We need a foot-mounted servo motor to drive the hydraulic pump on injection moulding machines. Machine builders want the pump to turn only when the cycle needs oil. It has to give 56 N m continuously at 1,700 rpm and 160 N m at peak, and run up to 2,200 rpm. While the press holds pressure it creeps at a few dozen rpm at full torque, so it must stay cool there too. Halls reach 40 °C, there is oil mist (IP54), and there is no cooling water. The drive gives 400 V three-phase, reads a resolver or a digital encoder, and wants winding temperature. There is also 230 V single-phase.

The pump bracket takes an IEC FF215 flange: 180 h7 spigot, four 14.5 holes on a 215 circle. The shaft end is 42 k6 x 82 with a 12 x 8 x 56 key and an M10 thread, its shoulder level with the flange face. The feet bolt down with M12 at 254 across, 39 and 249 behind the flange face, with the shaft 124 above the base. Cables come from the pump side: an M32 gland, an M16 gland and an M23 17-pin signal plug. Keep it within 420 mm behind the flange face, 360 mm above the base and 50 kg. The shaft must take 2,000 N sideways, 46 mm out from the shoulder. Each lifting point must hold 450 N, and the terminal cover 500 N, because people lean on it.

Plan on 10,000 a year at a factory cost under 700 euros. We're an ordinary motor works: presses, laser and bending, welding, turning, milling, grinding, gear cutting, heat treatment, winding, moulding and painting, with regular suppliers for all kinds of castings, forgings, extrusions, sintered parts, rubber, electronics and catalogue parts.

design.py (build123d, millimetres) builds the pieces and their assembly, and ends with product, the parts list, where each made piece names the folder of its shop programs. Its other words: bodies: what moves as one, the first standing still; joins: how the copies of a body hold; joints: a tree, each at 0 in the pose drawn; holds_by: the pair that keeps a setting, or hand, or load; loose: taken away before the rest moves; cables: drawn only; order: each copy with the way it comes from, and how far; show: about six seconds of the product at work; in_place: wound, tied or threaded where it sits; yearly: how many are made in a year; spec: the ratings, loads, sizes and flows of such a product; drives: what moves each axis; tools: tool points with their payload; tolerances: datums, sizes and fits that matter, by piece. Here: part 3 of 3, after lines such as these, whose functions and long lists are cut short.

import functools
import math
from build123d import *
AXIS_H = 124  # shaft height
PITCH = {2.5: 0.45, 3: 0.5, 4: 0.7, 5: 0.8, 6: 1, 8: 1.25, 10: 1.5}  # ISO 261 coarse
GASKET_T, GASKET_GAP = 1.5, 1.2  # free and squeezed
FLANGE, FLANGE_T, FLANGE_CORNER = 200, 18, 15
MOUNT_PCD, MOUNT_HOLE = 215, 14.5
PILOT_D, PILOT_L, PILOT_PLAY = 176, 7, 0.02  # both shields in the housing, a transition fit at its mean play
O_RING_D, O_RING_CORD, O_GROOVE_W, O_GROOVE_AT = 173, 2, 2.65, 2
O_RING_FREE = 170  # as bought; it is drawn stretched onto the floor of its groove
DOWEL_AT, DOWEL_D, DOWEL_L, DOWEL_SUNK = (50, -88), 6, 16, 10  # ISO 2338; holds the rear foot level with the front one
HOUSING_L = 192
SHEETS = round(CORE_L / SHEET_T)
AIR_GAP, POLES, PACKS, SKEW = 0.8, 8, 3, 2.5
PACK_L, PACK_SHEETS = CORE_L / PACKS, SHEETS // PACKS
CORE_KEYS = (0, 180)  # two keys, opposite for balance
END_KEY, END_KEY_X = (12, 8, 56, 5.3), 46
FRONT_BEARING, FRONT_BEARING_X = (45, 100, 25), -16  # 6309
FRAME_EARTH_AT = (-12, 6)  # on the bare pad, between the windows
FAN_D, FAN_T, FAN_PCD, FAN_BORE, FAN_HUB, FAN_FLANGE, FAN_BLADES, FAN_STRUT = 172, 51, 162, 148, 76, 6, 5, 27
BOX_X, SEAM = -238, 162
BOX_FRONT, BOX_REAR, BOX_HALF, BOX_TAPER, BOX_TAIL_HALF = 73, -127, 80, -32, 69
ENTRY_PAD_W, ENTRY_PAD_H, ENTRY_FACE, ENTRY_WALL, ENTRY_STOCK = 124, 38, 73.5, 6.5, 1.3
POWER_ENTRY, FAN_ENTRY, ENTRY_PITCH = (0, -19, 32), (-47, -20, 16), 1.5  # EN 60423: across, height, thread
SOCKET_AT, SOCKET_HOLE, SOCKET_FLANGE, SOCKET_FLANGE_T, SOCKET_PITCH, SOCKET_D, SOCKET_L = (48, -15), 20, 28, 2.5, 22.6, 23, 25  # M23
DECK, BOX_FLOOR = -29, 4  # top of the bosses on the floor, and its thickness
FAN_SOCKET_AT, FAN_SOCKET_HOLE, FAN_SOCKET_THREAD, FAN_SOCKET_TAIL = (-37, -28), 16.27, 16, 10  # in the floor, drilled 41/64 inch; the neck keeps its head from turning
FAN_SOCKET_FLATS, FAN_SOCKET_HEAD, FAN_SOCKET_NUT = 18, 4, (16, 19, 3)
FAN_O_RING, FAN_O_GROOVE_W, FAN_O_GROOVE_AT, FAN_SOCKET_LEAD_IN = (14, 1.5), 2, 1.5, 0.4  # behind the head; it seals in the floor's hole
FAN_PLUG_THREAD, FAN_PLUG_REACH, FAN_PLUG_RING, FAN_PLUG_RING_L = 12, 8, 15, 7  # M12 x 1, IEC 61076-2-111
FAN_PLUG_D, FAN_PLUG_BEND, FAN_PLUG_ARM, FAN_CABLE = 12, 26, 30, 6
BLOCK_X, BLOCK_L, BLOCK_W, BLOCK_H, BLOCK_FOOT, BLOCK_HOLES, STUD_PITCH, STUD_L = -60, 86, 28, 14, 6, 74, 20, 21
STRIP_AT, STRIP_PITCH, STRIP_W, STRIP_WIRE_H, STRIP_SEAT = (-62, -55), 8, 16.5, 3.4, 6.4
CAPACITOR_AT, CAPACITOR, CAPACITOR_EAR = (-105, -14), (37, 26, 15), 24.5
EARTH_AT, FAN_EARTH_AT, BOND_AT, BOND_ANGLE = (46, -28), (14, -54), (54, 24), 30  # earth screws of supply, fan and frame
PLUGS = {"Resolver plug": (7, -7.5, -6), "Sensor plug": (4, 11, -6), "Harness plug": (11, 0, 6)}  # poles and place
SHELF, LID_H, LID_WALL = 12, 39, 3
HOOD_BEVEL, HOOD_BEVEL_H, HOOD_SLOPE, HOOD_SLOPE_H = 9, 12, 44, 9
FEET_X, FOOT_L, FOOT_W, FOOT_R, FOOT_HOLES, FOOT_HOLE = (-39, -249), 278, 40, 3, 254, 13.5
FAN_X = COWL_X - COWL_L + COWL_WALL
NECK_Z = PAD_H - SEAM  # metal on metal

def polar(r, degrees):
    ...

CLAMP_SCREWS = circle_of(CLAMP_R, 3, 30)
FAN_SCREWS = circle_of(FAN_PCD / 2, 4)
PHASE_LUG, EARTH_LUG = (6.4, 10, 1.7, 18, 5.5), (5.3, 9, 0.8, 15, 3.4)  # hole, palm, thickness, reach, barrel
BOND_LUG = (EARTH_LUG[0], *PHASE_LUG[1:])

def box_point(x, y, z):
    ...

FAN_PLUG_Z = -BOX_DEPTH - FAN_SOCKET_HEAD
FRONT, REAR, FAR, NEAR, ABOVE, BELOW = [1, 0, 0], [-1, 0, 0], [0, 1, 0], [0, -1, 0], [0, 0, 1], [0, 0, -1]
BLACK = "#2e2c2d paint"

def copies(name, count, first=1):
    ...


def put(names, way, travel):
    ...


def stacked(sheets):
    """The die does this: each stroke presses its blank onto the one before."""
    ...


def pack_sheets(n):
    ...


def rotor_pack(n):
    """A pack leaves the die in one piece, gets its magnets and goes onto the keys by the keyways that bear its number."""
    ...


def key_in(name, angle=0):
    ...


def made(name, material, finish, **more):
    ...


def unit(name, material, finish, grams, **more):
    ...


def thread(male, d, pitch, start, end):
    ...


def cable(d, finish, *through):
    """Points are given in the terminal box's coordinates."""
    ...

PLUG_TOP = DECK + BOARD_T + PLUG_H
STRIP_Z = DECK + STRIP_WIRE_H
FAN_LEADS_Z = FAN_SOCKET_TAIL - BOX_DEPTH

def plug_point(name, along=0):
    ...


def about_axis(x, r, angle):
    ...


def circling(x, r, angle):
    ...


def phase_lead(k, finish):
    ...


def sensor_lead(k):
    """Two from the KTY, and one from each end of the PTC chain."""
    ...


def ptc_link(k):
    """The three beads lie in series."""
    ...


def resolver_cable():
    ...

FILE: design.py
def socket_harness():
    (x, y), bend = plug_point("Harness plug"), 15
    return cable(4.5, "grey plastic", ((x, y, PLUG_TOP), ABOVE), ((x + bend, y, PLUG_TOP + bend), FRONT), ((ENTRY_FACE + GASKET_GAP - 12, *SOCKET_AT), FRONT))


def fan_cable():
    """Half a turn round the resolver's cover: slack to draw the cowl back and reach the plug."""
    (x, y), start, r = FAN_SOCKET_AT, FAN_X + FAN_T - BOX_X, FAN_D / 2 + FAN_CABLE
    return cable(FAN_CABLE, "black rubber", (about_axis(start, FAN_PCD / 2, FAN_STRUT - 90), FRONT), circling(start + 22, r - 4, -42), circling(start + 28, r, 0),
                 circling(x - 7, r, 50), ((x, y + FAN_PLUG_ARM, FAN_PLUG_Z - FAN_PLUG_BEND), NEAR))


def fan_core(k, finish):
    (x, y), pole = FAN_SOCKET_AT, STRIP_AT[1] + k * STRIP_PITCH
    return cable(1.7, finish, ((x - 2 * k, y, FAN_LEADS_Z), ABOVE), ((x - 2 * k, y - 7, STRIP_Z), NEAR), ((x - 2 * k, pole + 7, STRIP_Z), NEAR),
                 ((x - 2 * k - 7, pole, STRIP_Z), REAR), ((STRIP_AT[0] + 4, pole, STRIP_Z), REAR))


def fan_earth():
    (x, y), z = FAN_SOCKET_AT, DECK + EARTH_LUG[4] / 2
    return cable(1.7, "green plastic", ((x, y + 2.5, FAN_LEADS_Z), ABOVE), ((x + 7, y + 2.5, STRIP_Z), FRONT),
                 ((FAN_EARTH_AT[0] - EARTH_LUG[3], FAN_EARTH_AT[1], z), FRONT))


def frame_earth():
    """From the rear shield to the box."""
    low, high, way = NECK_Z + PHASE_LUG[4] / 2, DECK + BOND_LUG[4] / 2, polar(1, BOND_ANGLE)
    x, y = FRAME_EARTH_AT[0] + PHASE_LUG[3], FRAME_EARTH_AT[1]
    return cable(4.5, "green plastic", ((x, y, low), FRONT), ((x + 14, y, low + 14), ABOVE), ((x + 14, y, high - 18), ABOVE),
                 ((BOND_AT[0] - BOND_LUG[3] * way[0], BOND_AT[1] - BOND_LUG[3] * way[1], high), [*way, 0]))


def capacitor_lead(k):
    x, y, z = CAPACITOR_AT[0] + CAPACITOR[1] / 2, CAPACITOR_AT[1] + (k + 0.5) * CAPACITOR[0] / 2, DECK + CAPACITOR[2] / 2
    run, pole = x + 10 + 3 * k, STRIP_AT[1] + k * STRIP_PITCH
    return cable(1.8, "black plastic", ((x, y, z), FRONT), ((run, y - 8, z), NEAR), ((run, pole + 8, STRIP_Z), NEAR), ((run + 8, pole, STRIP_Z), FRONT),
                 ((STRIP_AT[0] - 4, pole, STRIP_Z), FRONT))


STATOR_SHEETS = ["Stator end lamination-1", *copies("Stator lamination", SHEETS - 1)]
ROTOR_SHEETS, MAGNETS = [sheet for n in range(PACKS) for sheet in pack_sheets(n)], copies("Rotor magnet", PACKS * POLES)
KEYS = ["Output key-1", *copies("Rotor key", 2), "Resolver key-1"]
SENSORS = ["KTY sensor-1", *copies("PTC sensor", 3)]
BEARING_6309, BEARING_6208 = "ball bearing 6309-2RS C3, 45 x 100 x 25", "ball bearing 6208-2RS C3, 40 x 80 x 18"
RESOLVER = "frameless resolver size 21, 52 x 26, bore 17, one pole pair, 7 V 10 kHz"
FAN = "axial fan 172 x 51 with external-rotor motor, 230 V 40 W, 2600 rpm, 380 m3/h, thermal cut-out"
FAN_SOCKET = "circular connector M12 S, 3 + PE, panel socket with O-ring, nut and leads, 630 V 12 A"
BLOCK = "motor terminal block, 3 studs M6, 690 V 63 A"
STRIP = "screw terminal strip, three ways at 8 pitch, 450 V 16 A"

product = {
    "name": "Foot-mounted servo motor",
    "yearly": 10000,
    "pieces": {
        **made("Housing", "aluminium 6063-T6", BLACK),
        **made("Front shield", "cast iron", BLACK),
        **made("Rear shield", "aluminium A356", "aluminium"),
        **made("Bearing sleeve", "steel C45", "bright steel"),
        **made("Bearing retainer", "mild steel S235", "zinc steel"),
        **made("Stator lamination", "electrical steel M400-50A", "steel"),
        **made("Stator end lamination", "electrical steel M400-50A", "steel"),
        **made("Rotor lamination", "electrical steel M400-50A", "steel"),
        **made("Rotor end lamination", "electrical steel M400-50A", "steel"),
        **made("Shaft", "steel C45", "bright steel"),
        **made("Balance plate", "aluminium 5052-H32", "aluminium"),
        **made("Rotor ring", "steel C45", "bright steel"),
        **made("Resolver clamp", "structural steel S355", "zinc steel"),
        **made("Resolver cover", "aluminium A380", "aluminium"),
        **made("Shroud", "aluminium 6063-T6", BLACK),
        **made("Air baffle", "steel DC01", BLACK),
        **made("Fan cowl", "aluminium A380", BLACK),
        **made("Lifting lug", "mild steel S235", BLACK),
        **made("Nut bar", "mild steel S235", "zinc steel"),
        **made("Foot bar", "structural steel S355", BLACK),
        **made("Foot spacer", "free-cutting steel 11SMnPb30", "zinc steel"),
        **made("Box base", "aluminium A380", BLACK),
        **made("Box lid", "aluminium A380", BLACK),
        **made("Cover gasket", "rubber NBR", "black rubber"),
        **made("Neck gasket", "rubber NBR", "black rubber"),
        **made("Lid gasket", "rubber NBR", "black rubber"),
        **made("Junction board", "FR4", "green plastic"),
        **made("Shaft sleeve", "LDPE", "#f5d327 plastic", flexible=True),
        **made("Socket cap", "LDPE", "#d42a3c plastic", flexible=True),
        **made("Nameplate", "PET", "#cfd4d2 plastic"),
        **made("Warning label", "PET", "white plastic"),
        # Only wire and paper are bought: the maker cuts liners and wedges and winds 17 turns a slot, in star
        "Stator winding": unit("enamelled copper wire, class F, wound as an 8-pole three-phase motor stator, 400 V 20 A", "copper", "copper", 4600),
        "Slot liners": unit("aramid slot liners 0.25, set of 48", "aramid paper", "#e8dfc0 plastic", 55),
        "Slot wedges": unit("aramid slot wedges 0.35, folded to a U, set of 48", "aramid paper", "#e8dfc0 plastic", 20),
        "KTY sensor": unit("temperature sensor KTY84-130, sleeved", "PTFE", "white plastic", 1),
        "PTC sensor": unit("PTC thermistor, one bead of a triplet DIN 44082, 130 C, sleeved", "PTFE", "blue plastic", 1),
        "Rotor magnet": unit("motor rotor magnet NdFeB N38UH 32.5 x 34.8 x 5, 180 C", "NdFeB", "nickel", 42),

        "Output key": unit("parallel key DIN6885 A 12 x 8 x 56, steel C45", "steel C45", "bright steel", 40),
        "Rotor key": unit("parallel key DIN6885 A 14 x 9 x 110, steel C45", "steel C45", "bright steel", 105),
        "Resolver key": unit("parallel key DIN6885 A 5 x 5 x 14, steel C45", "steel C45", "bright steel", 2.5),
        "Shield dowel": {"bought": f"ISO2338 {DOWEL_D}x{DOWEL_L}"},
        "Front bearing inner ring": unit(BEARING_6309, "bearing steel 100Cr6", "bright steel", 250),
        "Front bearing outer ring": unit(BEARING_6309, "bearing steel 100Cr6", "bright steel", 590),
        "Rear bearing inner ring": unit(BEARING_6208, "bearing steel 100Cr6", "bright steel", 115),
        "Rear bearing outer ring": unit(BEARING_6208, "bearing steel 100Cr6", "bright steel", 255),
        "Circlip": unit("shaft circlip DIN 471 45 x 1.75, groove 42.5 x 1.85", "spring steel", "blackened spring steel", 7.2),
        "Shaft seal": unit("rotary shaft seal 45 x 62 x 8, type A, fkm", "rubber FKM", "black rubber", 25),
        "Wave washer": unit("wave spring washer for bearing 6208, 79 x 70 x 1, free height 6.5, 240 N", "spring steel", "blackened spring steel", 8.3),
        "Shield O-ring": {"bought": f"ORING {O_RING_FREE}x{O_RING_CORD}"},
        "Resolver stator": unit(RESOLVER, "steel", "bright steel", 190),
        "Resolver rotor": unit(RESOLVER, "steel", "bright steel", 95),
        "Resolver nut": {"bought": "ISO4035 M16x1"},
        "Fan frame": unit(FAN, "die-cast aluminium", "black paint", 620,
                          threads=[thread(False, 4, PITCH[4], [*p, a], [*p, b]) for p in FAN_SCREWS for a, b in ((0, FAN_FLANGE), (FAN_T, FAN_T - FAN_FLANGE))]),
        "Fan rotor": unit(FAN, "steel hub with pa6 blades", "dark grey plastic", 380),
        "Finger guard": unit("wire finger guard, size 172, eyes on a 162 circle", "steel", "nickel", 35),
        "Fan capacitor": unit("film capacitor CBB61 2 uF 450 V, with ear and flexible leads", "abs filled with film and resin", "black plastic", 20),
        "Fan socket": unit(FAN_SOCKET, "brass, nickel plated", "nickel", 16, threads=[
            thread(True, FAN_SOCKET_THREAD, ENTRY_PITCH, [0, 0, -FAN_O_GROOVE_AT - FAN_O_GROOVE_W / 2], [0, 0, -FAN_SOCKET_TAIL]),
            thread(False, FAN_PLUG_THREAD, 1, [0, 0, FAN_SOCKET_HEAD], [0, 0, FAN_SOCKET_HEAD - FAN_PLUG_REACH - 2])]),
        "Fan socket O-ring": {"bought": "ORING {}x{}".format(*FAN_O_RING)},
        "Fan socket nut": unit(FAN_SOCKET, "brass, nickel plated", "nickel", 2.8,
                               threads=[thread(False, FAN_SOCKET_THREAD, ENTRY_PITCH, [0, 0, 0], [0, 0, FAN_SOCKET_NUT[2]])]),
        "Fan plug": unit("circular cable plug M12 S, 3 + PE, angled, with screw ring, 630 V 12 A", "pa66 with brass ring", "black plastic", 20,
                         threads=[thread(True, FAN_PLUG_THREAD, 1, [0, 0, 0], [0, 0, -FAN_PLUG_REACH])]),
        "Terminal block": unit(BLOCK, "bakelite", "#5a3a22 plastic", 42),
        "Terminal stud": unit(BLOCK, "brass", "brass", 10, threads=[thread(True, 6, PITCH[6], [0, 0, 0], [0, 0, STUD_L])]),
        "Phase terminal": unit("bare ring terminal 6 mm2, M6", "copper, tinned", "tin", 2.1),
        "Earth terminal": unit("bare ring terminal 1 mm2, M5", "copper, tinned", "tin", 0.8),
        "Frame earth terminal": unit("bare ring terminal 6 mm2, M6", "copper, tinned", "tin", 2.1),
        "Box earth terminal": unit("bare ring terminal 6 mm2, M5", "copper, tinned", "tin", 2.2),
        "Terminal strip": unit(STRIP, "pa6", "white plastic", 2.6),
        "Strip contact": unit(STRIP, "brass", "brass", 0.9),
        **{name: unit(f"connector JST XH, {poles} poles, header with keyed plug", "pa6", "white plastic", 0.25 * poles) for name, (poles, _, _) in PLUGS.items()},
        "Signal socket": unit("circular connector M23, 17 pins, flange socket with seal, 60 V 7 A", "brass", "nickel", 45),
        "Socket seal": unit("flat seal for an M23 flange socket, 28 x 28 x 1.5", "rubber NBR", "black rubber", 0.8),
        "Power entry seal": unit("flat sealing washer 32 x 37 x 1.5", "rubber NBR", "black rubber", 0.5),
        "Small entry seal": unit("flat sealing washer 16 x 21 x 1.5", "rubber NBR", "black rubber", 0.3),
        "Power entry blank": unit("blanking screw plug M32 x 1.5", "pa6", "black plastic", 8, threads=[thread(True, POWER_ENTRY[2], ENTRY_PITCH, [0, 0, 0], [0, 0, -8])]),
        "Small entry blank": unit("blanking screw plug M16 x 1.5", "pa6", "black plastic", 2.5, threads=[thread(True, FAN_ENTRY[2], ENTRY_PITCH, [0, 0, 0], [0, 0, -8])]),
        # Screws without a lock washer or a join of their own have a locking patch, DIN 267-28
        **{f"{name} screw": {"bought": size, "finish": "blackened steel"} for name, size in (
            ("Shield", "ISO4762 M8x25"), ("Rear shield", "ISO4762 M8x30"), ("Retainer", "ISO4762 M6x40"), ("Clamp", "ISO4762 M3x8"),
            ("Cover", "ISO4762 M4x12"), ("Shroud", "ISO4762 M6x25"), ("Cowl", "ISO4762 M5x20"), ("Fan", "ISO7380 M4x8"), ("Baffle", "ISO7380 M3x8"),
            ("Lug", "ISO4762 M8x16"), ("Foot", "ISO10642 M10x40"), ("Neck", "ISO4762 M6x16"), ("Block", "ISO4762 M4x12"),
            ("Strip", "ISO4762 M2.5x12"), ("Capacitor", "ISO4762 M4x10"), ("Board", "ISO4762 M3x8"), ("Socket", "ISO4762 M3x8"), ("Lid", "ISO4762 M5x25"))},
        "Earth screw": {"bought": "ISO4762 M5x10"},
        "Frame earth screw": {"bought": "ISO4762 M6x16"},
        "Washer": {"bought": "ISO7089 M5", "finish": "blackened steel"},
        "Lock washer": unit("spring lock washer M5, DIN 127 B, 5.1 x 9.2 x 1.2", "spring steel", "blackened steel", 0.4),
        "Sealing ring": unit("sealing ring DIN 7603 A 6 x 10 x 1, soft copper", "copper", "copper", 0.4),
        "Shroud washer": unit("toothed lock washer DIN 6797 A 6.4", "spring steel", "zinc steel", 0.3),
        "Cowl washer": unit("toothed lock washer DIN 6797 A 5.3", "spring steel", "blackened steel", 0.2),
        "Lid washer": unit("toothed lock washer DIN 6797 J 5.3", "spring steel", "blackened steel", 0.2),
        "Stud washer": {"bought": "ISO7089 M6"},
        "Stud lock washer": unit("spring lock washer M6, DIN 127 B, 6.1 x 11.8 x 1.6", "spring steel", "zinc steel", 0.9),
        "Stud nut": {"bought": "ISO4032 M6"},
    },
    "bodies": {
        "frame": ["Housing-1"],
        "rotor": ["Shaft-1", *KEYS, *ROTOR_SHEETS, *MAGNETS, *copies("Balance plate", 2), "Rotor ring-1", "Circlip-1",
                  "Front bearing inner ring-1", "Rear bearing inner ring-1", "Resolver rotor-1", "Resolver nut-1"],
        "impeller": ["Fan rotor-1"],
        "sleeve": ["Shaft sleeve-1"],
        "cap": ["Socket cap-1"],
    },
    "joins": [
        *[[a, b, "weld"] for a, b in zip(STATOR_SHEETS, STATOR_SHEETS[1:])],  # laser seams along the back of the stack
        *[[sheet, "Housing-1", "press"] for sheet in STATOR_SHEETS],  # shrunk in
        ["Shield dowel-1", "Housing-1", "press"],
        *[[name, "Box base-1", "glue"] for name in copies("Socket screw", 4)],  # thread sealant
        ["Resolver nut-1", "Shaft-1", "glue"],  # thread locker
        *[[sheet, "Shaft-1", "glue"] for sheet in ROTOR_SHEETS[PACK_SHEETS // 2::PACK_SHEETS]],
        ["Slot liners-1", STATOR_SHEETS[0], "glue"],  # impregnating resin, as the next three; it wets every sheet
        ["Stator winding-1", "Slot liners-1", "glue"],
        ["Slot wedges-1", "Stator winding-1", "glue"],
        ["Slot wedges-1", "Slot liners-1", "glue"],
        *[[name, "Stator winding-1", "tie"] for name in SENSORS],
        *[[sheet, MAGNETS[k // PACK_SHEETS * POLES], "glue"] for k, sheet in enumerate(ROTOR_SHEETS)],  # the glue in the pockets runs through the pack
        *[[name, ROTOR_SHEETS[k // POLES * PACK_SHEETS + PACK_SHEETS // 2], "glue"] for k, name in enumerate(MAGNETS) if k % POLES],
        *[[name, "Shaft-1", "press"] for name in (*KEYS, "Rotor ring-1", "Front bearing inner ring-1", "Rear bearing inner ring-1")],
        ["Circlip-1", "Shaft-1", "snap"],
        ["Bearing sleeve-1", "Rear shield-1", "press"],
        ["Shaft seal-1", "Front shield-1", "press"],
        *[[f"{name}-1", "Junction board-1", "solder"] for name in PLUGS],
        ["Nameplate-1", "Shroud-1", "glue"],
        ["Warning label-1", "Front shield-1", "glue"],
    ],
    "joints": [
        {"name": "shaft", "type": "hinge", "on": "frame", "moves": "rotor", "at": [FRONT_BEARING_X, 0, AXIS_H], "axis": FRONT},
        {"name": "fan", "type": "hinge", "on": "frame", "moves": "impeller", "at": [FAN_X + FAN_T / 2, 0, AXIS_H], "axis": FRONT},
        {"name": "sleeve off", "type": "slide", "on": "frame", "moves": "sleeve", "at": [0, 0, AXIS_H], "axis": FRONT, "range": [0, 120], "loose": True,
         "holds_by": ["Shaft sleeve-1", "Shaft-1"]},
        {"name": "cap off", "type": "slide", "on": "frame", "moves": "cap", "at": box_point(ENTRY_FACE, *SOCKET_AT), "axis": FRONT, "range": [0, 40], "loose": True,
         "holds_by": ["Socket cap-1", "Signal socket-1"]},
    ],
    "drives": [
        {"joint": "shaft", "by": ["Stator winding-1", "Rotor magnet-1"], "rated": 56, "peak": 160, "speed": 2200 * 6, "brake": False},
        {"joint": "fan", "by": ["Fan frame-1", "Fan rotor-1"], "rated": 0.06, "peak": 0.08, "speed": 2600 * 6, "brake": False},
    ],
    "tools": [{"on": "Shaft-1", "at": [END_KEY_X, 0, AXIS_H], "payload_kg": 5}],  # the coupling half
    # Power: 400 V three-phase from the drive, 20 A rated and 60 A peak, through the M32 entry to the studs U, V, W; three 6 mm2 leads to the winding.
    # Fan: 230 V, 0.2 A, through the M16 entry to the terminal strip, with two leads to the capacitor; four leads (main, common, auxiliary, earth)
    # to the M12 socket in the floor, and the fan's cable on its keyed plug.
    # Resolver: 7 V, 10 kHz, 50 mA from the drive's feedback input; M23 socket, harness, junction board, three twisted pairs in a screen.
    # The screen has a pole in both plugs and the board's plane, and ends on the socket's shell. The signal leads have their own window in the rear shield.
    # KTY sensor and PTC triplet: 5 V, 2 mA from the drive's temperature inputs, by the same socket, harness and board; two leads each.
    # Earth: three screws on spot-faced, masked bosses in the box, for the supply, the fan and a 6 mm2 lead to the frame's own screw in the rear shield.
    # Lid, shroud and cowl are earthed through toothed washers under their screws.
    # Fuses, overload trip and emergency stop are in the drive's cabinet; there is no brake.
    "cables": [
        phase_lead(-1, "red rubber"), phase_lead(0, "blue rubber"), phase_lead(1, "black rubber"),
        *[sensor_lead(k) for k in range(4)], ptc_link(0), ptc_link(1), resolver_cable(), socket_harness(),
        fan_cable(), fan_core(-1, "brown plastic"), fan_core(0, "black plastic"), fan_core(1, "blue plastic"), capacitor_lead(-1), capacitor_lead(0),
        fan_earth(), frame_earth(),
    ],
    "order": [
        {"put": ["Housing-1"]},
        {"group": "stator", "steps": [  # the wedges are drawn in together with the coils
            *stacked(STATOR_SHEETS), put("Slot liners-1", REAR, 120), put("Slot wedges-1", REAR, 120), {"put": ["Stator winding-1"], "in_place": "wound"},
            put(SENSORS, REAR, 20)]},
        put("@stator", REAR, 170),  # into the housing at 150 C, which gives 0.28 of play
        put("Shield dowel-1", REAR, 15),
        {"group": "rear shield", "steps": [
            {"put": ["Rear shield-1"]}, put("Bearing sleeve-1", FRONT, 60), put("Wave washer-1", FRONT, 60), put("Shield O-ring-2", FRONT, 15)]},
        # The leads are fed out through the rear shield's windows as it goes on
        put("@rear shield", REAR, 100), put(copies("Rear shield screw", 4), REAR, 80),
        {"group": "box", "steps": [
            {"put": ["Box base-1"]}, {"group": "fan socket", "steps": [{"put": ["Fan socket-1"]}, put("Fan socket O-ring-1", ABOVE, 15)]},
            put("@fan socket", BELOW, 35), put("Fan socket nut-1", ABOVE, 45)]},
        put("Neck gasket-1", ABOVE, 20), put("@box", ABOVE, 50), put(copies("Neck screw", 4), ABOVE, 80),
        put("Frame earth terminal-1", ABOVE, 70), put("Stud washer-7", ABOVE, 70), put("Stud lock washer-4", ABOVE, 70), put("Frame earth screw-1", ABOVE, 80),
        {"group": "shroud", "steps": [
            {"put": ["Shroud-1"]}, put("Air baffle-1", FRONT, 10), put(copies("Baffle screw", 4), FRONT, 15), put(copies("Nut bar", 2), REAR, 155),
            put("Lifting lug-1", NEAR, 20), put(copies("Lug screw", 2), NEAR, 25), put("Lifting lug-2", FAR, 20), put(copies("Lug screw", 2, 3), FAR, 25)]},
        # The shroud comes from the front, 1 mm low; its slot passes the neck, its rib stops on the rear shield, and its screws draw it up onto the rails
        {"put": ["@shroud"], "path": [[0, 0, -1], [280, 0, 0]]}, put(copies("Shroud washer", 4), BELOW, 10), put(copies("Shroud screw", 4), BELOW, 35),
        {"group": "rotor", "steps": [
            {"put": ["Shaft-1"]}, *[key_in(name, angle) for name, angle in zip(copies("Rotor key", 2), CORE_KEYS)], key_in("Resolver key-1"),
            put("Balance plate-1", REAR, 220), *[step for n in range(PACKS) for step in rotor_pack(n)],
            put("Balance plate-2", REAR, 110), put("Rotor ring-1", REAR, 110),
            # Here the rotor is magnetised, and balanced with a half key to G2.5 by drilling the two plates
            put("Bearing retainer-1", FRONT, 140),
            put(["Front bearing inner ring-1", "Front bearing outer ring-1"], FRONT, 130), put("Circlip-1", FRONT, 110),
            put(["Rear bearing inner ring-1", "Rear bearing outer ring-1"], REAR, 70),
            {"group": "front shield", "steps": [{"put": ["Front shield-1"]}, put("Shield O-ring-1", REAR, 30)]},
            put("@front shield", FRONT, 130), put(copies("Sealing ring", 4), FRONT, 15), put(copies("Retainer screw", 4), FRONT, 60)]},
        put("@rotor", FRONT, 290), put(copies("Shield screw", 4), FRONT, 45),
        put("Shaft seal-1", FRONT, 100),  # over a cone that covers keyway and shoulder
        put(["Resolver stator-1", "Resolver rotor-1"], REAR, 40), put("Resolver nut-1", REAR, 15),
        *[{"put": [name], "path": [[0, y / 10, z / 10], [-40, 0, 0]]} for name, (y, z) in zip(copies("Resolver clamp", 3), CLAMP_SCREWS)],
        # Phasing: direct current from U to V and W holds the rotor on a pole; the resolver's stator is turned until its sine is zero, and clamped
        put(copies("Clamp screw", 3), REAR, 40), put("Cover gasket-1", REAR, 40), put("Resolver cover-1", REAR, 40), put(copies("Cover screw", 4), REAR, 50),
        {"group": "cowl", "steps": [{"put": ["Fan cowl-1"]}, put(["Fan frame-1", "Fan rotor-1"], FRONT, 100), put(copies("Fan screw", 4), REAR, 20),
                                    put("Finger guard-1", FRONT, 50), put(copies("Fan screw", 4, 5), FRONT, 55)]},
        {"put": ["Fan plug-1"], "path": [[0, 0, -FAN_PLUG_REACH - 1], [-100, 0, 0]]},
        put("@cowl", REAR, 110), put(copies("Cowl washer", 4), REAR, 90), put(copies("Cowl screw", 4), REAR, 110),
        put(copies("Foot spacer", 4), BELOW, 25), put(copies("Foot bar", 2), BELOW, 20), put(copies("Foot screw", 4), BELOW, 50),
        put(["Terminal block-1", *copies("Terminal stud", 3)], ABOVE, 40), put(copies("Block screw", 2), ABOVE, 40),
        put(copies("Phase terminal", 3), ABOVE, 30), put(copies("Stud washer", 3), ABOVE, 30), put(copies("Stud nut", 3), ABOVE, 30),
        put(copies("Stud washer", 3, 4), ABOVE, 30), put(copies("Stud lock washer", 3), ABOVE, 30), put(copies("Stud nut", 3, 4), ABOVE, 30),
        put(["Terminal strip-1", *copies("Strip contact", 3)], ABOVE, 40), put(copies("Strip screw", 2), ABOVE, 40),
        put("Fan capacitor-1", ABOVE, 40), put("Capacitor screw-1", ABOVE, 40),
        put(["Earth terminal-1", "Box earth terminal-1"], ABOVE, 40), put(copies("Washer", 3), ABOVE, 40), put(copies("Lock washer", 3, 5), ABOVE, 40),
        put(copies("Earth screw", 3), ABOVE, 40),
        {"group": "board", "steps": [{"put": ["Junction board-1"]}, put([f"{name}-1" for name in PLUGS], ABOVE, 10)]},
        put("@board", ABOVE, 40), put(copies("Board screw", 2), ABOVE, 40),
        put(["Socket seal-1", "Power entry seal-1", "Small entry seal-1"], FRONT, 10),
        put("Signal socket-1", FRONT, 20), put(copies("Socket screw", 4), FRONT, 35), put(["Power entry blank-1", "Small entry blank-1"], FRONT, 15),
        put("Lid gasket-1", ABOVE, 15), put("Box lid-1", ABOVE, 20), put(copies("Lid washer", 4), ABOVE, 35), put(copies("Lock washer", 4), ABOVE, 35),
        put(copies("Lid screw", 4), ABOVE, 55), key_in("Output key-1"),
        put("Shaft sleeve-1", FRONT, 90), put("Socket cap-1", FRONT, 25), put("Nameplate-1", NEAR, 20), put("Warning label-1", ABOVE, 10),
    ],
    "show": [
        {"move": {"sleeve off": 120, "cap off": 40}, "seconds": 1},
        {"move": {"shaft": 90, "fan": 720}, "seconds": 1},
        {"move": {"shaft": -90, "fan": 1800}, "seconds": 1},
        {"move": {"shaft": 1440, "fan": 5040}, "seconds": 3, "steady": True},
    ],
    "tolerances": {  # the pilots centre the rotor in the stator
        "Housing": {"features": [{"at": [PILOT_D / 2, 0, z], "size": "JS7"} for z in (1 - PILOT_L, PILOT_L - 1 - HOUSING_L)]},
        **{name: {"features": [{"at": [(PILOT_D - PILOT_PLAY) / 2, 0, face + way * z], "size": "js6"} for z in (1, PILOT_L - 1)]}
           for name, face, way in (("Front shield", -FLANGE_T, -1), ("Rear shield", 0, 1))},
    },
    "spec": {
        "grams": 45000,
        "volts": 400, "watts": 10000, "ip": 54,  # the fan has a 230 V supply of its own, and both supply cables are the installer's
        "mates": [["Front shield-1", f"PCD {MOUNT_PCD}"], ["Shaft-1", "M10"], ["Foot bar-1", f"holes {FOOT_HOLES}"]],
        "loads": [{"joint": "shaft", "newton_metres": 160}, {"on": "Shaft-1", "newtons": 2000, "way": BELOW, "at": [END_KEY_X, 0, AXIS_H]},
                  {"on": "Box lid-1", "newtons": 500, "way": BELOW, "at": box_point(BOX_REAR + HOOD_SLOPE, 0, GASKET_GAP + LID_H)},
                  *[{"on": name, "newtons": 450, "way": ABOVE} for name in copies("Lifting lug", 2)]],
    },
}
